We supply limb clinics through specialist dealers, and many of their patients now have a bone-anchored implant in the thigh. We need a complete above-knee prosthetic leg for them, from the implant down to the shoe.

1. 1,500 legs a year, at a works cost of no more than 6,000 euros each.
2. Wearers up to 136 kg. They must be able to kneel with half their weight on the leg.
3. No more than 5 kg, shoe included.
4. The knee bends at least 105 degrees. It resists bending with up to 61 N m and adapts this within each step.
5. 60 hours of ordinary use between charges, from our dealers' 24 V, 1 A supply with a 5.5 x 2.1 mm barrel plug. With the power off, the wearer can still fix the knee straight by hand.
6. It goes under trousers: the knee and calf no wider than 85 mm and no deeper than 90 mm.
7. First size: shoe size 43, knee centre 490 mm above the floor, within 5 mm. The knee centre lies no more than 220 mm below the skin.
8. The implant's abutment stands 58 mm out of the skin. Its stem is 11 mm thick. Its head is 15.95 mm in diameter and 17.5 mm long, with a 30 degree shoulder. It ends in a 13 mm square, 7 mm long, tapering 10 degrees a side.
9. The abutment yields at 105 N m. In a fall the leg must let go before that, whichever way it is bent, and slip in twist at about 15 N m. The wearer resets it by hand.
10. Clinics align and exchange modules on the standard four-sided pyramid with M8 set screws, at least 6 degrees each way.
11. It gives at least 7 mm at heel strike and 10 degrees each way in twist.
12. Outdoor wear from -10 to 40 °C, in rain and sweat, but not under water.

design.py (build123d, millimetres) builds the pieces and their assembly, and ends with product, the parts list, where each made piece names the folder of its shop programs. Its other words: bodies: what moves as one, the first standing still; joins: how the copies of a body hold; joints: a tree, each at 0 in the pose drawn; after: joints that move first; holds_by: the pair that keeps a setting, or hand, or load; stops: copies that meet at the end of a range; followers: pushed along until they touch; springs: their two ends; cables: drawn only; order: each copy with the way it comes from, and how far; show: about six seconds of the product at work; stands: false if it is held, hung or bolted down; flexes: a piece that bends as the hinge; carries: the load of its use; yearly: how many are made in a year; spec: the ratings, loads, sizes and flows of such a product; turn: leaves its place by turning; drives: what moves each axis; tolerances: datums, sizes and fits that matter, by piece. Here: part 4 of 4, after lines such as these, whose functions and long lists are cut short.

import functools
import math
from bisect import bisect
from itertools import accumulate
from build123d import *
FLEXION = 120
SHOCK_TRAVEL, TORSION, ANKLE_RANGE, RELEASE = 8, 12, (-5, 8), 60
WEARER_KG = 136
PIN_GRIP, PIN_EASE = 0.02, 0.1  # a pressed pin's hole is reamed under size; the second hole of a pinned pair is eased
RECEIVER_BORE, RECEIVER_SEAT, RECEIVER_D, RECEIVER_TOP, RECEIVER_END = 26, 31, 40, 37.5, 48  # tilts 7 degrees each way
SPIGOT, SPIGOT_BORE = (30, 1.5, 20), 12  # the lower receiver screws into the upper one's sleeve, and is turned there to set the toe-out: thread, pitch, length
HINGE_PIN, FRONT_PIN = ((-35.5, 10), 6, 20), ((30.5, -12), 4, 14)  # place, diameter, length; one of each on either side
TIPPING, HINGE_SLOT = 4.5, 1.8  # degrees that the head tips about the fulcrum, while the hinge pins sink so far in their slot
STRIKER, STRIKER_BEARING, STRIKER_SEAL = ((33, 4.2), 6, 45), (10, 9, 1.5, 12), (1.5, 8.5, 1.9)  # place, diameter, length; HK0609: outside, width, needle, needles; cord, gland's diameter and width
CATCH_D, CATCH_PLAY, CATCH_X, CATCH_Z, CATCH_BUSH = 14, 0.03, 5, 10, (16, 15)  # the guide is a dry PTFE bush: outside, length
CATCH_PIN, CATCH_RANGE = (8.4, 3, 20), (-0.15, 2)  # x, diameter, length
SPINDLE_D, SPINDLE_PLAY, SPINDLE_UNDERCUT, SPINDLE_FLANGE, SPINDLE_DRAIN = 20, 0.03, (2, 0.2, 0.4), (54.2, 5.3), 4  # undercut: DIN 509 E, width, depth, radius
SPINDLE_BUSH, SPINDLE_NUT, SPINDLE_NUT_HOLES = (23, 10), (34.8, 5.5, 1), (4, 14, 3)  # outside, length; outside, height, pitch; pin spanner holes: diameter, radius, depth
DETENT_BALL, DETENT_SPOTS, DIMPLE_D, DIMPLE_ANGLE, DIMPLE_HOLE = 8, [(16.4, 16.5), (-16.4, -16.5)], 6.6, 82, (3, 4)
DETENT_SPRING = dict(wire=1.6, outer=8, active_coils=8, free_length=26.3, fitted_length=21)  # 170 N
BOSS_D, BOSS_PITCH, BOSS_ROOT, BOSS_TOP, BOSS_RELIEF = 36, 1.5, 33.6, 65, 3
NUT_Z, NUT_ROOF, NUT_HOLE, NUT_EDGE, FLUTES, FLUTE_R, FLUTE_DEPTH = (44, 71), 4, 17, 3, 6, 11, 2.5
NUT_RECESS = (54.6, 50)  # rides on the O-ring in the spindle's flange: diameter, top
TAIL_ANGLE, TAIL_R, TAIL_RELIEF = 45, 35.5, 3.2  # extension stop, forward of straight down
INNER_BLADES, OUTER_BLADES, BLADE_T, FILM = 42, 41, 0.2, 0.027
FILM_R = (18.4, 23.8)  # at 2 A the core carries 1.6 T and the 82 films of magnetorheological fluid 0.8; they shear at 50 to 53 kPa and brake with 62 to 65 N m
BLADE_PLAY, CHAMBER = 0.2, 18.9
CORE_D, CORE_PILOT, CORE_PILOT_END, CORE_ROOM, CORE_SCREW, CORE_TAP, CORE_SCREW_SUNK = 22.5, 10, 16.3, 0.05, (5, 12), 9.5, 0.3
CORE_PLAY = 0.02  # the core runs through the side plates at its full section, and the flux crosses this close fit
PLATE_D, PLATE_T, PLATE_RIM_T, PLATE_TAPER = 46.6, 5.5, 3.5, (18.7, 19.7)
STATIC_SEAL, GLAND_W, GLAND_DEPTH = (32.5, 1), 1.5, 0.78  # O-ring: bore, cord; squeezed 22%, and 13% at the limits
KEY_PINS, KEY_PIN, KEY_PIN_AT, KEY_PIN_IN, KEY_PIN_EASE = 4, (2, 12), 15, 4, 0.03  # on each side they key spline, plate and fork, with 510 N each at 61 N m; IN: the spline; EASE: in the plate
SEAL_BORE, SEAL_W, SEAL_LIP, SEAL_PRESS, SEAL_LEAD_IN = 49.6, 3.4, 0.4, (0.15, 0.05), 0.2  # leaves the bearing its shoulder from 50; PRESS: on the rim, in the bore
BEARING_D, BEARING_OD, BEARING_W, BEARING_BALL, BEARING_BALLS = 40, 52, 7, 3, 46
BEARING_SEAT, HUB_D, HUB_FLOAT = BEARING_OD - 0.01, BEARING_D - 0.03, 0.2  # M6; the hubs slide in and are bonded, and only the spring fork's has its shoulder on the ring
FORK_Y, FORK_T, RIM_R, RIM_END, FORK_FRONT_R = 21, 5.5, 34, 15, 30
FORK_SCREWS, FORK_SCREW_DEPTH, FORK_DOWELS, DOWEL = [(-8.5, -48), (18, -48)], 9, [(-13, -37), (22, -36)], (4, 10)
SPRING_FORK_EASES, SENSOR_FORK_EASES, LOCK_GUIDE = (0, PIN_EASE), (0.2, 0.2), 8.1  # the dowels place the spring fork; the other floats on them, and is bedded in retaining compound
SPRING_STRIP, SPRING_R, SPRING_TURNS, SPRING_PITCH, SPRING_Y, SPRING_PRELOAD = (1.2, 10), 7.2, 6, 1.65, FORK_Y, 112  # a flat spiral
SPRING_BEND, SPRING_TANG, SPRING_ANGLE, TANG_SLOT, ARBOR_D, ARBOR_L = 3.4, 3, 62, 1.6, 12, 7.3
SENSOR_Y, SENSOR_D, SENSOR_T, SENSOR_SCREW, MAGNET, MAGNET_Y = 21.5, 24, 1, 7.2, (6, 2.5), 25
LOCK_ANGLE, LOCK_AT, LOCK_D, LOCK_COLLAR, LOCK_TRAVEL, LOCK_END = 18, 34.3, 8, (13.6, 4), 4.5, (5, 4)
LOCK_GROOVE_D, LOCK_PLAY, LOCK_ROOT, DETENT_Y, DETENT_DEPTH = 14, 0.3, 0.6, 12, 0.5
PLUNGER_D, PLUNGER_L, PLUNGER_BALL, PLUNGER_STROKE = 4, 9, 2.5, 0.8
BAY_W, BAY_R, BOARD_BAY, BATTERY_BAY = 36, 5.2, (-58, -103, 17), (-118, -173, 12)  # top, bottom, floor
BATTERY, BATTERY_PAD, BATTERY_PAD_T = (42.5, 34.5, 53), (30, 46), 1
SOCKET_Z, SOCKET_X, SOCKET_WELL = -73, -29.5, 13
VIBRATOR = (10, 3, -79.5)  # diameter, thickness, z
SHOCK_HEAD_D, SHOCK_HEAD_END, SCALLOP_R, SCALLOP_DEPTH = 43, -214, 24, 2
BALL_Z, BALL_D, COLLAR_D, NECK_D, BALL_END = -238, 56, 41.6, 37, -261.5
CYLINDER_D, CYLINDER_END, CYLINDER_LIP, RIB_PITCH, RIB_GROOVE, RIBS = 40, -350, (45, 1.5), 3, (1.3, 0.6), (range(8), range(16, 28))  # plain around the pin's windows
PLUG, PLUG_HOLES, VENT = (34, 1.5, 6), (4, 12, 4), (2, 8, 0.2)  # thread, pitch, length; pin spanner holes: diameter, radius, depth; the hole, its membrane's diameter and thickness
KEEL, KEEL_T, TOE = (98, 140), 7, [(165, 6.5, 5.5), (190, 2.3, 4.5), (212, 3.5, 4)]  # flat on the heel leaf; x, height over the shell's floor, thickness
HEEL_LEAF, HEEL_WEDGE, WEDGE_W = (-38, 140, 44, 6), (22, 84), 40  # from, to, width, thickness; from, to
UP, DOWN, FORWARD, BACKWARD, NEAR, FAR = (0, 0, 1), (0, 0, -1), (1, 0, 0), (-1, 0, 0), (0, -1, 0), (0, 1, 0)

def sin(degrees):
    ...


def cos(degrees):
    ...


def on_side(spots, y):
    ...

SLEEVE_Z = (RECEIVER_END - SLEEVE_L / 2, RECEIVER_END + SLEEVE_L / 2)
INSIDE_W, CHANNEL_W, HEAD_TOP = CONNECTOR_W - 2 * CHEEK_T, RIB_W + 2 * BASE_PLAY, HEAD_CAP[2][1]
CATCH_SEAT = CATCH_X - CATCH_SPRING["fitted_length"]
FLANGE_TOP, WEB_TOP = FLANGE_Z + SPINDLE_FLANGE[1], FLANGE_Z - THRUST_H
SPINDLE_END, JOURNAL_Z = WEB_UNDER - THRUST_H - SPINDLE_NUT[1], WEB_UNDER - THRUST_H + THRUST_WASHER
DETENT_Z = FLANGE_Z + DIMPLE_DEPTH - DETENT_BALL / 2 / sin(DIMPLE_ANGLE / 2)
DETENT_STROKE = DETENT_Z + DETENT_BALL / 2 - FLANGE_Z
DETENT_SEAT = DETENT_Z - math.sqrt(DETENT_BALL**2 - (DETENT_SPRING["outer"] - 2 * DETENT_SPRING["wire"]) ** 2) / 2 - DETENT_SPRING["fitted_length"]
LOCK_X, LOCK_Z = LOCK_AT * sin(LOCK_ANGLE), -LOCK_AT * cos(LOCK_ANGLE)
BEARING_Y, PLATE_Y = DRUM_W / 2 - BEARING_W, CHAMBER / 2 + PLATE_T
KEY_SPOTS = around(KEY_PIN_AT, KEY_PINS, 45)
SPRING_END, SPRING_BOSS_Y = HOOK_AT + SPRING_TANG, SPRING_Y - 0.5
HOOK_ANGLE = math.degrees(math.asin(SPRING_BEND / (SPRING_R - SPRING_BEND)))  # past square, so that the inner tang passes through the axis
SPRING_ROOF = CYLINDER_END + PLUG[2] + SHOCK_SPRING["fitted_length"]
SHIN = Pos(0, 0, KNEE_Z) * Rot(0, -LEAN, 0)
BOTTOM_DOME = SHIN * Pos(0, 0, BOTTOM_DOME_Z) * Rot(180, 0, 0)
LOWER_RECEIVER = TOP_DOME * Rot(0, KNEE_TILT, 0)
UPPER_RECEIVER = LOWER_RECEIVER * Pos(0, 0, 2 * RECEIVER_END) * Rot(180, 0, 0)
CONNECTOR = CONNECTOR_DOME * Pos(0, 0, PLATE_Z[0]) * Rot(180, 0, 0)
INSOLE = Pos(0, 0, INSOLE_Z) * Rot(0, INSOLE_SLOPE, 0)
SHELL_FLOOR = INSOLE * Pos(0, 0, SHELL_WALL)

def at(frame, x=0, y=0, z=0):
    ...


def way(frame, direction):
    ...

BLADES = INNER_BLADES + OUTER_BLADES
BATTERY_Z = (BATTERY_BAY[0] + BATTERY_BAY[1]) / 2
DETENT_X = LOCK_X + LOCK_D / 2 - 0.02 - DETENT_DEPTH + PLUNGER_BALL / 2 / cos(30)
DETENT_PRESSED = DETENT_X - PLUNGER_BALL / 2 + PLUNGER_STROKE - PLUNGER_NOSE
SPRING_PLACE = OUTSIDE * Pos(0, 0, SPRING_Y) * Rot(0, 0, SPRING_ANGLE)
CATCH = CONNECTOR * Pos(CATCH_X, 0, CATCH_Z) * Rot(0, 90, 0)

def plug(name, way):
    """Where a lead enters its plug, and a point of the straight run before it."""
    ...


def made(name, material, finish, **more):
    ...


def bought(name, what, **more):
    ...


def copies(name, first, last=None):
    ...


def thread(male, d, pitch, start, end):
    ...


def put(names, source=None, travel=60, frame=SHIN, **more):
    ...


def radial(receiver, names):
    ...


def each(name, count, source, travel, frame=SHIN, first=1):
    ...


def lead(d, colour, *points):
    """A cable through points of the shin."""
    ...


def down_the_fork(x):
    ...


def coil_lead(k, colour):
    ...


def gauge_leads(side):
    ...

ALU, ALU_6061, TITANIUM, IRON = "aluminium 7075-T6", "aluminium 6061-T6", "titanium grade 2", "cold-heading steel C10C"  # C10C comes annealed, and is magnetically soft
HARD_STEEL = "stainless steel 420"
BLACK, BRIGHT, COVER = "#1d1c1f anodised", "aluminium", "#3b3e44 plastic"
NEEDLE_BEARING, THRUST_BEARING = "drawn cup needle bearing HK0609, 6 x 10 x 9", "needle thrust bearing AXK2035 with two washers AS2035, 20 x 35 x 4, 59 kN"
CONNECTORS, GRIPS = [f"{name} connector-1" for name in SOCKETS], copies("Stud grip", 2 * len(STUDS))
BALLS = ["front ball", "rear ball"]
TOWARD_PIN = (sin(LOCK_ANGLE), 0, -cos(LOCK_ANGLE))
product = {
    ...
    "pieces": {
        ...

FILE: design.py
        **made("Lower receiver", TITANIUM, "chrome", threads=[thread(True, *SPIGOT[:2], (0, 0, RECEIVER_TOP + 2 * SPIGOT[1]), (0, 0, RECEIVER_TOP + SPIGOT[2]))]),
        **made("Upper receiver", TITANIUM, "chrome", threads=[thread(False, *SPIGOT[:2], (0, 0, SLEEVE_Z[1]), (0, 0, RECEIVER_TOP + 2 * SPIGOT[1]))]),
        **bought("Sleeve screw", "ISO4762 M4x16", finish="stainless steel"),
        **made("Four-hole pyramid", HARD_STEEL, "nickel"), **bought("Plate screw", "ISO10642 M6x12", finish="stainless steel"),
        **made("Connector base", ALU, BLACK), **made("Connector head", ALU, "#3a393d anodised"),
        **made("Catch", HARD_STEEL, "nickel"), **made("Catch spring", "spring steel", "steel"), **made("Inner catch spring", "spring steel", "steel"),
        **bought("Catch pin", "ISO2338 3x20", finish="stainless steel"),
        **bought("Catch bush", "wrapped composite bush 14 x 16 x 15", material="mild steel strip with sintered bronze and PTFE lining", finish="tin-plated steel", grams=5.3),
        **made("Spring seat", "stainless steel 303", "stainless steel"), **bought("Catch adjuster", "ISO4026 M6x8", finish="stainless steel"),
        **bought("Striker pin", "hardened stainless dowel pin 6 h6 x 45, 440C, 58 HRC", material="hardened stainless steel", finish="ground steel", grams=9.9),
        **bought("Needle cup", NEEDLE_BEARING, material="case-hardened sheet steel", finish="bright steel", grams=1.38),
        **bought("Needles", NEEDLE_BEARING, material="bearing steel 100Cr6 needles in a steel cage", finish="bright steel", grams=1.12), **bought("Striker seal", "ORING 6x1.5", material="rubber FKM"),
        **made("Spindle", HARD_STEEL, "nickel", threads=[thread(True, BOSS_D, BOSS_PITCH, (0, 0, FLANGE_TOP + BOSS_RELIEF), (0, 0, BOSS_TOP)),
                                                         thread(True, SPINDLE_D, SPINDLE_NUT[2], (0, 0, SPINDLE_END), (0, 0, JOURNAL_Z))]),
        **made("Spindle nut", "stainless steel 303", "stainless steel", threads=[thread(False, SPINDLE_D, SPINDLE_NUT[2], (0, 0, 0), (0, 0, SPINDLE_NUT[1]))]),
        **bought("Spindle bush", "wrapped composite bush 20 x 23 x 10", material="mild steel strip with sintered bronze and PTFE lining", finish="tin-plated steel", grams=7.6),
        **bought("Thrust washer", THRUST_BEARING, material="bearing steel", finish="ground steel", grams=5), **bought("Thrust cage", THRUST_BEARING, material="bearing steel", finish="bright steel", grams=6),
        **bought("Flange seal", "ORING 35x1.5", material="rubber FKM"), **bought("Nut seal", "ORING 52x1.5", material="rubber FKM"), **bought("Detent adjuster", "ISO4026 M8x8", finish="stainless steel"),
        **bought("Detent ball", "BALL 8"), **made("Detent spring", "spring steel", "steel"),
        **made("Outer cheek", ALU, "#e2e4e6 anodised"), **made("Inner cheek", ALU, "#e2e4e6 anodised"),
        **bought("Cheek screw", "ISO10642 M3x8", finish="stainless steel"), **bought("Hinge pin", "ISO2338 6x20", finish="stainless steel"), **bought("Front pin", "ISO2338 4x14", finish="stainless steel"),
        **made("Collet", TITANIUM, "stainless steel"), **made("Collet spring", "stainless steel 304", "stainless steel"),
        **made("Clamp nut", ALU_6061, "#3a393d anodised", threads=[thread(False, BOSS_D, BOSS_PITCH, (0, 0, NUT_RECESS[1]), (0, 0, NUT_Z[1] - NUT_ROOF - BOSS_RELIEF))]),
        **bought("Abutment", "abutment of a bone-anchored thigh implant, 11 mm stem", material="titanium Ti-6Al-4V ELI", finish="chrome", grams=34),  # fitted by the surgeon
    },
    "bodies": {
        "foot": ["Shoe sole-1", "Shoe upper-1", "Foot shell-1", "Heel leaf-1", "Heel wedge-1", *copies("Foot bolt", 4), *copies("Foot nut", 4)],
        "pylon": ["Main leaf-1", "Foot sock-1", "Clamp saddle-1", "Clamp cap-1", *copies("Clamp screw", 6), "Backing plate-1", *copies("Upper leaf screw", 2), *copies("Lower leaf screw", 2),
                  "Shock cylinder-1", *copies("Bush", 2), "Shock plug-1", "Vent membrane-1", "Shock spring-1", "Torsion ball-1", "Band-2"],
        "shin": ["Shock piston-1", "Band-1", "Torsion pin-1", *copies("Set screw", 4), "Bottom pyramid-1", *copies("Flange screw", 4), "Frame-1", "Extension bumper-1", "Flexion bumper-1",
                 "Spring fork-1", "Sensor fork-1", *copies("Fork screw", 4), *copies("Fork dowel", 4), "Core-1", "Coil-1", "Lead sleeve-1", "Inner spline-1", *copies("Side plate", 2), *copies("Static seal", 2),
                 *copies("Inner blade", INNER_BLADES), *copies("Bearing inner ring", 2), *copies("Bearing balls", 2), *copies("Key pin", 2 * KEY_PINS), *copies("Core screw", 2),
                 "Extension spring-1", "Angle sensor board-1", "Main board-1", *CONNECTORS, *copies("Board screw", 6), "Ball plunger-1", "Battery pad-1", "Battery-1", "Battery cushion-1", *copies("Strain gauge", 4), "Vibration motor-1",
                 *GRIPS, "Panel gasket-1", "Outer shell-1", "Inner shell-1", "Front shell-1", "Rear panel-1", *copies("Cover screw", 5), "Kneeling pad-1", "Badge-1", "Power button-1", "Light pipe-1",
                 "Charging socket-1", "Socket nut-1", "Socket cap-1"],
        "thigh": ["Brake housing-1", *copies("Outer blade", OUTER_BLADES), *copies("Rim seal", 2), *copies("Brake fluid", 2), *copies("Fill plug", 2), *copies("Bearing outer ring", 2), "Top pyramid-1",
                  "Spring cap-1", "Sensor arm-1", "Magnet-1", *copies("Arm screw", 2), *copies("Arm dowel", 4), "Lower receiver-1", "Upper receiver-1", *copies("Set screw", 5, 10), *copies("Long set screw", 2),
                  *copies("Sleeve screw", 4), "Four-hole pyramid-1", *copies("Plate screw", 4), "Connector base-1", "Catch adjuster-1", "Spring seat-1", "Catch spring-1", "Inner catch spring-1", "Catch bush-1", "Catch pin-1"],
        "catch": ["Catch-1"],
        "head": ["Connector head-1", "Outer cheek-1", "Inner cheek-1", *copies("Cheek screw", 4), *copies("Hinge pin", 2), *copies("Needle cup", 2), *copies("Striker seal", 2), *copies("Front pin", 2),
                 "Spindle bush-1", "Thrust washer-1", "Thrust washer-4", "Flange seal-1", *copies("Detent adjuster", 2), *copies("Detent spring", 2)],
        "roller": ["Striker pin-1", *copies("Needles", 2)],
        **{name: [f"Detent ball-{k + 1}"] for k, name in enumerate(BALLS)},
        "implant": ["Spindle-1", "Spindle nut-1", "Thrust washer-2", "Thrust washer-3", *copies("Thrust cage", 2), "Nut seal-1", "Collet spring-1", "Collet-1", "Clamp nut-1", "Abutment-1"],
        "lock": ["Lock pin-1", *copies("Lock button", 2)],
        "detent": ["Plunger ball-1"],
    },
    # Locking: the foot's nuts have nylon inserts, the cover's screws and the three adjusters a nylon patch; an O-ring brakes the clamp nut, which is tightened by hand, and every other thread takes locking compound.
    # The key pins are bonded in the plates, and bedded in retaining compound in spline and forks. The spindle's nut draws its bearings together with 3 kN.
    # Thread sealant closes the fill plugs, and wicking sealant the clamp's lands round the torsion pin's windows. Needle bearings, O-rings and detent balls are greased; the catch runs dry.
    "joins": [
        ["Heel wedge-1", "Heel leaf-1", "glue"],
        ["Clamp cap-1", "Shock cylinder-1", "clamp"], ["Bush-1", "Shock cylinder-1", "press"], ["Bush-2", "Shock cylinder-1", "press"],
        ["Band-2", "Torsion ball-1", "crimp"],
        ["Torsion pin-1", "Shock piston-1", "press"], ["Vent membrane-1", "Shock plug-1", "glue"], ["Foot sock-1", "Main leaf-1", "glue"],
        *[[name, "Brake housing-1", "press"] for name in copies("Rim seal", 2)], *[[dowel, "Brake housing-1", "glue"] for dowel in copies("Arm dowel", 4)],
        ["Extension bumper-1", "Frame-1", "glue"], ["Flexion bumper-1", "Frame-1", "glue"], *[[dowel, "Frame-1", "press"] for dowel in copies("Fork dowel", 4)],
        *[[f"Key pin-{k + 1}", f"Side plate-{k // KEY_PINS + 1}", "glue"] for k in range(2 * KEY_PINS)], ["Core-1", "Side plate-1", "glue"],
        *[[name, "Main board-1", "solder"] for name in CONNECTORS], ["Coil-1", "Core-1", "glue"], ["Lead sleeve-1", "Side plate-2", "glue"], ["Magnet-1", "Sensor arm-1", "glue"],
        ["Bearing inner ring-1", "Spring fork-1", "glue"], ["Bearing inner ring-2", "Sensor fork-1", "glue"], *[[ring, "Brake housing-1", "press"] for ring in copies("Bearing outer ring", 2)],
        *[[button, "Lock pin-1", "press"] for button in copies("Lock button", 2)],
        ["Battery pad-1", "Frame-1", "glue"], ["Battery cushion-1", "Battery-1", "glue"], ["Vibration motor-1", "Frame-1", "glue"], *[[gauge, "Frame-1", "glue"] for gauge in copies("Strain gauge", 4)],
        *[[grip, seat, "glue"] for grip, seat in zip(GRIPS, ["Spring fork-1", "Frame-1", "Frame-1", "Sensor fork-1", "Frame-1", "Frame-1"])],
        *[["Outer shell-1", grip, "press"] for grip in GRIPS[:3]], *[["Inner shell-1", grip, "press"] for grip in GRIPS[3:]],
        ["Kneeling pad-1", "Front shell-1", "glue"], ["Badge-1", "Front shell-1", "glue"],
        ["Power button-1", "Rear panel-1", "glue"], ["Light pipe-1", "Rear panel-1", "glue"], ["Socket cap-1", "Charging socket-1", "press"], ["Socket cap-1", "Rear panel-1", "snap"], ["Panel gasket-1", "Frame-1", "glue"],
        ["Upper receiver-1", "Lower receiver-1", "clamp"],
        *[[name, "Connector base-1", "press"] for name in ("Catch pin-1", "Catch bush-1")],
        *[[name, "Connector head-1", "press"] for name in [*copies("Hinge pin", 2), *copies("Needle cup", 2), *copies("Front pin", 2), "Spindle bush-1"]],
        ["Abutment-1", "Collet-1", "snap"],
    ],
    "joints": [
        {"name": "ankle", "type": "hinge", "on": "foot", "moves": "pylon", "at": at(SHELL_FLOOR, KEEL[0] - 2, 0, HEEL_LEAF[3] + KEEL_T / 2), "axis": FAR, "range": ANKLE_RANGE, "flexes": "Main leaf-1"},
        {"name": "shock", "type": "turn-slide", "on": "pylon", "moves": "shin", "at": at(SHIN, z=BALL_Z), "axis": way(SHIN, DOWN), "range": {"slide": (0, SHOCK_TRAVEL), "turn": (-TORSION, TORSION)}},
        {"name": "knee", "type": "hinge", "on": "shin", "moves": "thigh", "at": at(SHIN), "axis": NEAR, "range": (0, FLEXION)},
        {"name": "lock", "type": "slide", "on": "shin", "moves": "lock", "at": at(SHIN, LOCK_X, 0, LOCK_Z), "axis": NEAR, "range": (0, LOCK_TRAVEL), "holds_by": ["Plunger ball-1", "Lock pin-1"]},
        {"name": "detent", "type": "slide", "on": "shin", "moves": "detent", "at": at(SHIN, DETENT_X, DETENT_Y, LOCK_Z), "axis": way(SHIN, FORWARD), "range": (0, PLUNGER_STROKE - DETENT_PRESSED)},
        {"name": "release", "type": "turn-slide", "on": "thigh", "moves": "head", "at": at(CONNECTOR, *on_side(HINGE_PIN[:1], 0)[0]), "axis": way(CONNECTOR, DOWN), "about": NEAR,
         "range": {"slide": (0, HINGE_SLOT), "turn": (0, RELEASE)}, "after": {"release.turn": 2 * TIPPING}, "holds_by": ["Catch-1", "Striker pin-1"]},
        {"name": "roller", "type": "hinge", "on": "head", "moves": "roller", "at": at(CONNECTOR, *on_side(STRIKER[:1], 0)[0]), "axis": NEAR},
        {"name": "catch", "type": "slide", "on": "thigh", "moves": "catch", "at": at(CATCH), "axis": way(CATCH, DOWN), "range": CATCH_RANGE},
        {"name": "twist", "type": "hinge", "on": "head", "moves": "implant", "at": at(CONNECTOR, z=HEAD_TOP), "axis": way(CONNECTOR, UP), "holds_by": ["Detent ball-1", "Spindle-1"]},
        *[{"name": name, "type": "slide", "on": "head", "moves": name, "at": at(CONNECTOR, x, y, DETENT_Z), "axis": way(CONNECTOR, DOWN), "range": (0, DETENT_STROKE + 0.2)} for name, (x, y) in zip(BALLS, DETENT_SPOTS)],
    ],
    "followers": [
        {"joint": "detent", "between": ["Plunger ball-1", "Lock pin-1"], "toward": -1}, {"joint": "catch", "between": ["Catch-1", "Striker pin-1"], "toward": -1},
        *[{"joint": name, "between": [f"Detent ball-{k + 1}", "Spindle-1"], "toward": -1} for k, name in enumerate(BALLS)],
    ],
    "stops": [
        {"joint": "knee", "at": 0, "between": ["Brake housing-1", "Extension bumper-1"]}, {"joint": "knee", "at": FLEXION, "between": ["Brake housing-1", "Flexion bumper-1"]},
        {"joint": "shock.slide", "at": 0, "between": ["Torsion pin-1", "Shock cylinder-1"]}, {"joint": "shock.slide", "at": SHOCK_TRAVEL, "between": ["Shock piston-1", "Shock cylinder-1"]},
        *[{"joint": "shock.turn", "at": angle, "between": ["Torsion pin-1", "Shock cylinder-1"]} for angle in (-TORSION, TORSION)],
        {"joint": "lock", "at": 0, "between": ["Lock button-1", "Spring fork-1"]}, {"joint": "lock", "at": LOCK_TRAVEL, "between": ["Lock button-2", "Sensor fork-1"]},
        *[{"joint": "release.turn", "at": angle, "between": ["Connector head-1", "Connector base-1"]} for angle in (0, RELEASE)],
        *[{"joint": "release.slide", "at": end, "between": ["Hinge pin-1", "Connector base-1"]} for end in (0, HINGE_SLOT)],
        *[{"joint": "catch", "at": end, "between": ["Catch-1", "Catch pin-1"]} for end in CATCH_RANGE],
    ],

    "springs": [
        {"copy": "Shock spring-1", "from": ["pylon", at(SHIN, z=CYLINDER_END + PLUG[2])], "to": ["shin", at(SHIN, z=SPRING_ROOF)]},
        {"copy": "Torsion ball-1", "from": ["pylon", at(SHIN, z=BALL_END)], "to": ["shin", at(SHIN, z=SHOCK_HEAD_END)]},
        {"copy": "Extension spring-1", "from": ["shin", at(SPRING_PLACE, SPRING_END, -SPRING_BEND, 1.5)], "to": ["thigh", at(SPRING_PLACE * Rot(0, 0, HOOK_ANGLE), -ARBOR_D / 2, 0, SPRING_STRIP[1] / 2)]},
        *[{"copy": name, "from": ["thigh", at(CONNECTOR, CATCH_SEAT, 0, CATCH_Z)], "to": ["catch", at(CATCH)]} for name in ("Catch spring-1", "Inner catch spring-1")],
        *[{"copy": f"Detent spring-{k + 1}", "from": ["head", at(CONNECTOR, x, y, DETENT_SEAT)], "to": [name, at(CONNECTOR, x, y, DETENT_SEAT + DETENT_SPRING["fitted_length"])]}
          for k, (name, (x, y)) in enumerate(zip(BALLS, DETENT_SPOTS))],
    ],
    # Rails: battery 14.8 V (16.6 V full), 2 A peak, fused, to the coil's bridge U7 and the regulator; 3.3 V, 150 mA to the processor, radio, sensors, sounder and vibrator;
    # 24 V, 1 A from the charging socket to the charger. Coil, 2 A: the bridge, which senses its current and demagnetises the core with a reverse pulse after stance; two leads down the sensor fork.
    # Angle sensor: four cores beside them. Strain gauges: three cores each; two make the front amplifier's full bridge and two the rear one's. Vibrator: Q2, two leads.
    # The power button is the stop: held down, its controller U10 shuts the regulator off without the processor, the bridge opens and the knee swings free. Off, the board draws under 0.1 mA.
    # All of them ride on the shin, so no cable crosses a joint. The boards are varnished and the plugs packed with silicone grease, against rain and sweat.
    "cables": [
        coil_lead(0, "red"), coil_lead(1, "black"),
        lead(1.8, "grey", (1.7, SENSOR_Y + SENSOR_T + 0.9, -9.5), (1.7, 24.2, -15), *down_the_fork(1.7), (6, 23.5, -69), (7.5, 17, -79), (3, 11, -83.5), *plug("Angle", 1.5)),
        *gauge_leads(-1), *gauge_leads(1),
        *[lead(0.6, colour, (BOARD_BAY[2] - VIBRATOR[1] / 2, k - 0.5, VIBRATOR[2] - VIBRATOR[0] / 2), (13, k - 3, -88), (4, k - 9.5, -90), *plug("Vibrator", k)) for k, colour in enumerate(("red", "blue"))],
        *[lead(1.1, colour, (-24, 7 + 1.5 * k, BATTERY_Z + BATTERY[2] / 2), (-25, 7 + 1.5 * k, -112), (-28.3, 5 + 2.2 * k, -102), *plug("Battery", k)) for k, colour in enumerate(("red", "white", "black"))],
        *[lead(1.1, colour, (SOCKET_X + 11, 2 * k - 1, SOCKET_Z - 3.1), (SOCKET_X + 9, 2 * k - 3, -84), (-27.3, 2 * k - 8, -94), *plug("Charge", k)) for k, colour in enumerate(("red", "black"))],
    ],
    "order": [
        put(["Shoe sole-1", "Shoe upper-1"]),
        {"group": "leaves", "steps": [put("Heel leaf-1"), put("Heel wedge-1", UP, 30, INSOLE), put("Main leaf-1", UP, 40, INSOLE), each("Foot bolt", 4, DOWN, 25, INSOLE), each("Foot nut", 4, UP, 15, INSOLE),
                                      put("Foot sock-1", along="Main leaf-1")]},
        {"group": "foot", "steps": [put("Foot shell-1"), put("@leaves", (-1, 0, 1), 220, INSOLE)]},
        put("@foot", (-1, 0, 1), 220, INSOLE),
        put("Clamp saddle-1", FORWARD, 30), put("Backing plate-1", BACKWARD, 20), each("Upper leaf screw", 2, BACKWARD, 35), each("Lower leaf screw", 2, BACKWARD, 35),
        {"group": "plug", "steps": [put("Shock plug-1"), put("Vent membrane-1", UP, 5)]},
        {"group": "ball", "steps": [put("Torsion ball-1"), put("Band-1", UP, 15), put("Band-2", DOWN, 15)]},
        {"group": "shock unit", "steps": [
            put("Shock cylinder-1"), put("Bush-2", DOWN, 40), put("Bush-1", UP, 30), put("@ball", UP, 30), put("Shock piston-1", UP, 130),
            put("Torsion pin-1", FORWARD, 45), put("Shock spring-1", DOWN, 55), put("@plug", DOWN, 15)]},
        {"group": "pylon", "steps": [put("@shock unit"), put("Clamp cap-1", DOWN, 70)]},
        put("@pylon", FORWARD, 30), each("Clamp screw", 6, FORWARD, 30),
        {"group": "inner plate", "steps": [put("Side plate-2"), each("Key pin", KEY_PINS, FAR, 15, first=KEY_PINS + 1), put("Static seal-2", NEAR, 10), put("Lead sleeve-1", FAR, 10)]},
        {"group": "housing", "steps": [put("Brake housing-1"), put("Top pyramid-1", UP, 15), each("Arm dowel", 2, NEAR, 8), each("Arm dowel", 2, FAR, 8, first=3)]},
        *[{"group": f"packed seal {k}", "steps": [put(f"Rim seal-{k}"), put(f"Brake fluid-{k}", out, 5)]} for k, out in ((1, FAR), (2, NEAR))],
        {"group": "brake", "steps": [
            put("Side plate-1"), each("Key pin", KEY_PINS, NEAR, 15), put("Static seal-1", FAR, 10), put("Core-1", FAR, 15), put("Coil-1", FAR, 35), put("Inner spline-1", FAR, 35),
            put("@housing", FAR, 50), put("@packed seal 1", NEAR, 15), *[put(f"{'Outer' if k % 2 else 'Inner'} blade-{k // 2 + 1}", FAR, 35) for k in range(BLADES)],
            put("@inner plate", FAR, 20), put("@packed seal 2", FAR, 15),
            *[put([f"Bearing {part}-{k}" for part in ("inner ring", "balls", "outer ring")], out, 12) for k, out in ((1, NEAR), (2, FAR))]]},
        {"group": "wound spring", "steps": [put("Spring cap-1"), put("Extension spring-1", FAR, 15)]},
        {"group": "sensor arm", "steps": [put("Sensor arm-1"), put("Magnet-1", NEAR, 10)]},
        {"group": "rear panel", "steps": [put("Rear panel-1"), put("Power button-1", FORWARD, 15), put("Light pipe-1", FORWARD, 15), put("Charging socket-1", BACKWARD, 20), put("Socket nut-1", FORWARD, 15), put("Socket cap-1", BACKWARD, 10)]},
        {"group": "board", "steps": [put("Main board-1"), put(CONNECTORS[:2], BACKWARD, 10), put(CONNECTORS[2:], FORWARD, 10)]},
        {"group": "knee", "steps": [
            put("Frame-1"), put("Bottom pyramid-1", DOWN, 15), each("Flange screw", 4, DOWN, 25), put("Extension bumper-1", (cos(TAIL_ANGLE), 0, sin(TAIL_ANGLE)), 10), put("Flexion bumper-1", BACKWARD, 15),
            each("Fork dowel", 2, NEAR, 12), each("Fork dowel", 2, FAR, 12, first=3),
            put(["Strain gauge-1", "Strain gauge-3"], FORWARD, 5), put("Strain gauge-2", NEAR, 5), put("Strain gauge-4", FAR, 5),
            put("Lock pin-1", [-v for v in TOWARD_PIN], 30), put(["Ball plunger-1", "Plunger ball-1"], FORWARD, 20), put("@brake", [-v for v in TOWARD_PIN], 40),
            put("Spring fork-1", NEAR, 20), put("Sensor fork-1", FAR, 20), put("Core screw-1", NEAR, 20), put("Core screw-2", FAR, 20), each("Fork screw", 2, NEAR, 20), each("Fork screw", 2, FAR, 20, first=3),
            each("Fill plug", 2, FORWARD, 10),  # the chamber is filled under vacuum once the core's screws are tight
            put("@wound spring", NEAR, 15), put("Arm screw-1", NEAR, 15), put("Lock button-1", NEAR, 12), put("Lock button-2", FAR, 12),
            put("Angle sensor board-1", FAR, 12), each("Board screw", 2, FAR, 15), put("@sensor arm", FAR, 15), put("Arm screw-2", FAR, 15),
            put("Vibration motor-1", BACKWARD, 45), put("@board", BACKWARD, 25), each("Board screw", 4, BACKWARD, 15, first=3), put("Battery pad-1", BACKWARD, 40), put("Battery-1", BACKWARD, 40),
            put("Battery cushion-1", BACKWARD, 10), put("Panel gasket-1", BACKWARD, 10), put(GRIPS[:3], NEAR, 8), put(GRIPS[3:], FAR, 8),
            put("@rear panel", BACKWARD, 30), each("Cover screw", 3, BACKWARD, 30, first=3), put("Front shell-1", FORWARD, 35), each("Cover screw", 2, FORWARD, 30),
            put("Kneeling pad-1", FORWARD, 15), put("Badge-1", FORWARD, 10), put("Outer shell-1", NEAR, 25), put("Inner shell-1", FAR, 25)]},
        put("@knee", UP, 30), *radial(BOTTOM_DOME, copies("Set screw", 4)),
        {"group": "double receiver", "steps": [put("Lower receiver-1"), put("Upper receiver-1", UP, 25, LOWER_RECEIVER), each("Sleeve screw", 4, NEAR, 25)]},
        put("@double receiver", UP, 25, LOWER_RECEIVER), *radial(LOWER_RECEIVER, ["Long set screw-1", *copies("Set screw", 5, 7)]),
        {"group": "spindle", "steps": [put("Spindle-1"), put("Nut seal-1", UP, 20, CONNECTOR)]},
        {"group": "head", "steps": [
            put("Connector head-1"), put("Spindle bush-1", UP, 25, CONNECTOR), each("Detent adjuster", 2, DOWN, 15, CONNECTOR), each("Detent spring", 2, UP, 35, CONNECTOR), each("Detent ball", 2, UP, 10, CONNECTOR),
            *[put(name, UP, 10, CONNECTOR) for name in ("Thrust washer-1", "Thrust cage-1", "Thrust washer-2", "Flange seal-1")], put("@spindle", UP, 30, CONNECTOR),
            *[put(name, DOWN, 45, CONNECTOR) for name in ("Thrust washer-4", "Thrust cage-2", "Thrust washer-3", "Spindle nut-1")], put("Front pin-1", NEAR, 20), put("Front pin-2", FAR, 20),
            *[step for k, out in ((1, NEAR), (2, FAR)) for step in (put(f"Striker seal-{k}", out, 15), put([f"Needle cup-{k}", f"Needles-{k}"], out, 15))]]},
        {"group": "connector", "steps": [
            put("Connector base-1"), put("Catch adjuster-1", BACKWARD, 25, CONNECTOR), put("Spring seat-1", FORWARD, 60, CONNECTOR), put("Catch spring-1", FORWARD, 60, CONNECTOR),
            put("Inner catch spring-1", FORWARD, 60, CONNECTOR), put("Catch bush-1", FORWARD, 20, CONNECTOR), put("Catch-1", FORWARD, 30, CONNECTOR), put("Catch pin-1", NEAR, 40), put("Four-hole pyramid-1", DOWN, 25, CONNECTOR),
            each("Plate screw", 4, DOWN, 20, CONNECTOR), put("@head", UP, 40, CONNECTOR), put("Hinge pin-1", NEAR, 25), put("Hinge pin-2", FAR, 25), put("Striker pin-1", NEAR, 50),
            put("Outer cheek-1", NEAR, 10), put("Inner cheek-1", FAR, 10), each("Cheek screw", 2, NEAR, 15), each("Cheek screw", 2, FAR, 15, first=3),
            put("Collet spring-1", UP, 25, CONNECTOR), put("Collet-1", UP, 25, CONNECTOR), put("Clamp nut-1", UP, 30, CONNECTOR)]},
        put("@connector", UP, 25, CONNECTOR), *radial(UPPER_RECEIVER, ["Long set screw-2", *copies("Set screw", 8, 10)]), put("Abutment-1", UP, 45, CONNECTOR),
    ],
    "show": [
        {"move": {"ankle": -3, "shock.slide": 6, "knee": 5}, "seconds": 0.7},  # heel strike
        {"move": {"ankle": 4, "shock.slide": 8, "shock.turn": 10, "knee": 18}, "seconds": 0.8},  # stance
        {"move": {"ankle": 6, "shock.slide": 3, "shock.turn": -10, "knee": 60}, "seconds": 1},  # knee break
        {"move": {"ankle": 3, "shock.slide": 0, "shock.turn": 0, "knee": 110}, "seconds": 1},  # sitting down
        {"move": {"ankle": 0, "knee": 0}, "seconds": 1.2},
        {"move": {"lock": LOCK_TRAVEL}, "seconds": 0.4}, {"move": {"lock": 0}, "seconds": 0.4},
        {"move": {"release.turn": TIPPING, "release.slide": HINGE_SLOT - PIN_EASE}, "seconds": 0.3}, {"move": {"release.turn": 35, "twist": 40}, "seconds": 0.5},  # the connector trips
        {"move": {"release.turn": 0, "release.slide": 0, "twist": 0}, "seconds": 0.7},  # and is pushed shut again
    ],
    "drives": [],  # the wearer swings the leg; the knee only brakes
    "stands": False,  # it hangs on the wearer's thigh bone
    "tolerances": {
        "Brake housing": {"general": "ISO 2768-mK", "features": [
            *[{"at": (0, side * (BEARING_Y + 3), 0), "d": BEARING_SEAT, "size": (-0.01, 0.01), "ra": 0.8} for side in (-1, 1)],
            *[{"at": (0, side * (CHAMBER + SEAL_W) / 2, 0), "d": SEAL_BORE, "size": (0, 0.046), "ra": 0.8} for side in (-1, 1)],
            *[{"at": (0, side * BEARING_Y, BEARING_OD / 2 - 0.5), "place": 0.02} for side in (-1, 1)]]},
        "Frame": {"general": "ISO 2768-mK", "features": [
            *[{"at": (5, side * FORK_Y, FORK_SCREWS[0][1]), "place": 0.017} for side in (-1, 1)],
            *[{"at": spot, "d": DOWEL[0] - PIN_GRIP, "position": 0.04} for side in (-1, 1) for spot in on_side(FORK_DOWELS, side * (FORK_Y - 2))]]},
        **{name: {"general": "ISO 2768-mK", "features": [
            {"at": (5, side * FORK_Y, FORK_SCREWS[0][1]), "place": 0.015}, {"at": (CORE_D / 2 + 2, side * PLATE_Y, 0), "place": 0.015},
            {"at": (0, side * (BEARING_Y + 4), 0), "d": HUB_D, "size": (-0.013, 0.013), "position": 0.025}, {"at": (0, side * (PLATE_Y + 1), 0), "d": CORE_PILOT, "position": 0.025},
            {"at": (LOCK_X, side * (FORK_Y + 1.5), LOCK_Z), "d": LOCK_GUIDE, "position": 0.04},
            *[{"at": spot, "d": DOWEL[0] + ease, "position": 0.04} for ease, spot in zip(eases, on_side(FORK_DOWELS, side * (FORK_Y + 2)))],
            *[{"at": spot, "d": KEY_PIN[0] + PIN_EASE, "position": 0.04} for spot in on_side(KEY_SPOTS, side * (PLATE_Y + 1.5))]]}
           for name, side, eases in (("Spring fork", -1, SPRING_FORK_EASES), ("Sensor fork", 1, SENSOR_FORK_EASES))},
        "Inner spline": {"general": "ISO 2768-fH", "features": [
            *[{"at": (KEY_PIN_AT, 0, side * CHAMBER / 2), "place": 0.012} for side in (-1, 1)],
            *[{"at": (x, y, side * (CHAMBER / 2 - 2)), "d": KEY_PIN[0] + PIN_EASE, "position": 0.04} for side in (-1, 1) for x, y in KEY_SPOTS]]},
        "Side plate": {"general": "ISO 2768-fH", "features": [
            {"at": (FILM_R[0] + 2, 0, 0), "place": 0.012}, {"at": (0, (STATIC_SEAL[0] + GLAND_W) / 2, GLAND_DEPTH), "place": 0.02}, {"at": (0, KEY_PIN_AT, PLATE_T), "place": 0.012},
            {"at": (0, 0, PLATE_T / 2), "d": CORE_D, "size": (0, 0.021)}, {"at": (0, 0, 1), "d": PLATE_D, "size": (-0.039, 0), "ra": 0.2},
            *[{"at": (x, y, PLATE_T / 2), "d": KEY_PIN[0] + KEY_PIN_EASE, "position": 0.04} for x, y in KEY_SPOTS]]},
        "Core": {"general": "ISO 2768-fH", "features": [{"at": (0, 0, 0), "d": CORE_D - CORE_PLAY, "size": (-0.01, 0.01)}]},
    },
    "carries": [{"on": ["Abutment-1"], "newtons": round(WEARER_KG * 9.81)}],
    "spec": {"grams": 4400, "volts": 14.8, "watts": 0.45, "run_hours": 60, "use": "worn, outdoor", "celsius": (-10, 40),
             "loads": [{"joint": "knee", "newton_metres": 61}, {"on": "Kneeling pad-1", "newtons": round(WEARER_KG * 9.81 / 2), "way": way(SHIN, BACKWARD)}]},
}
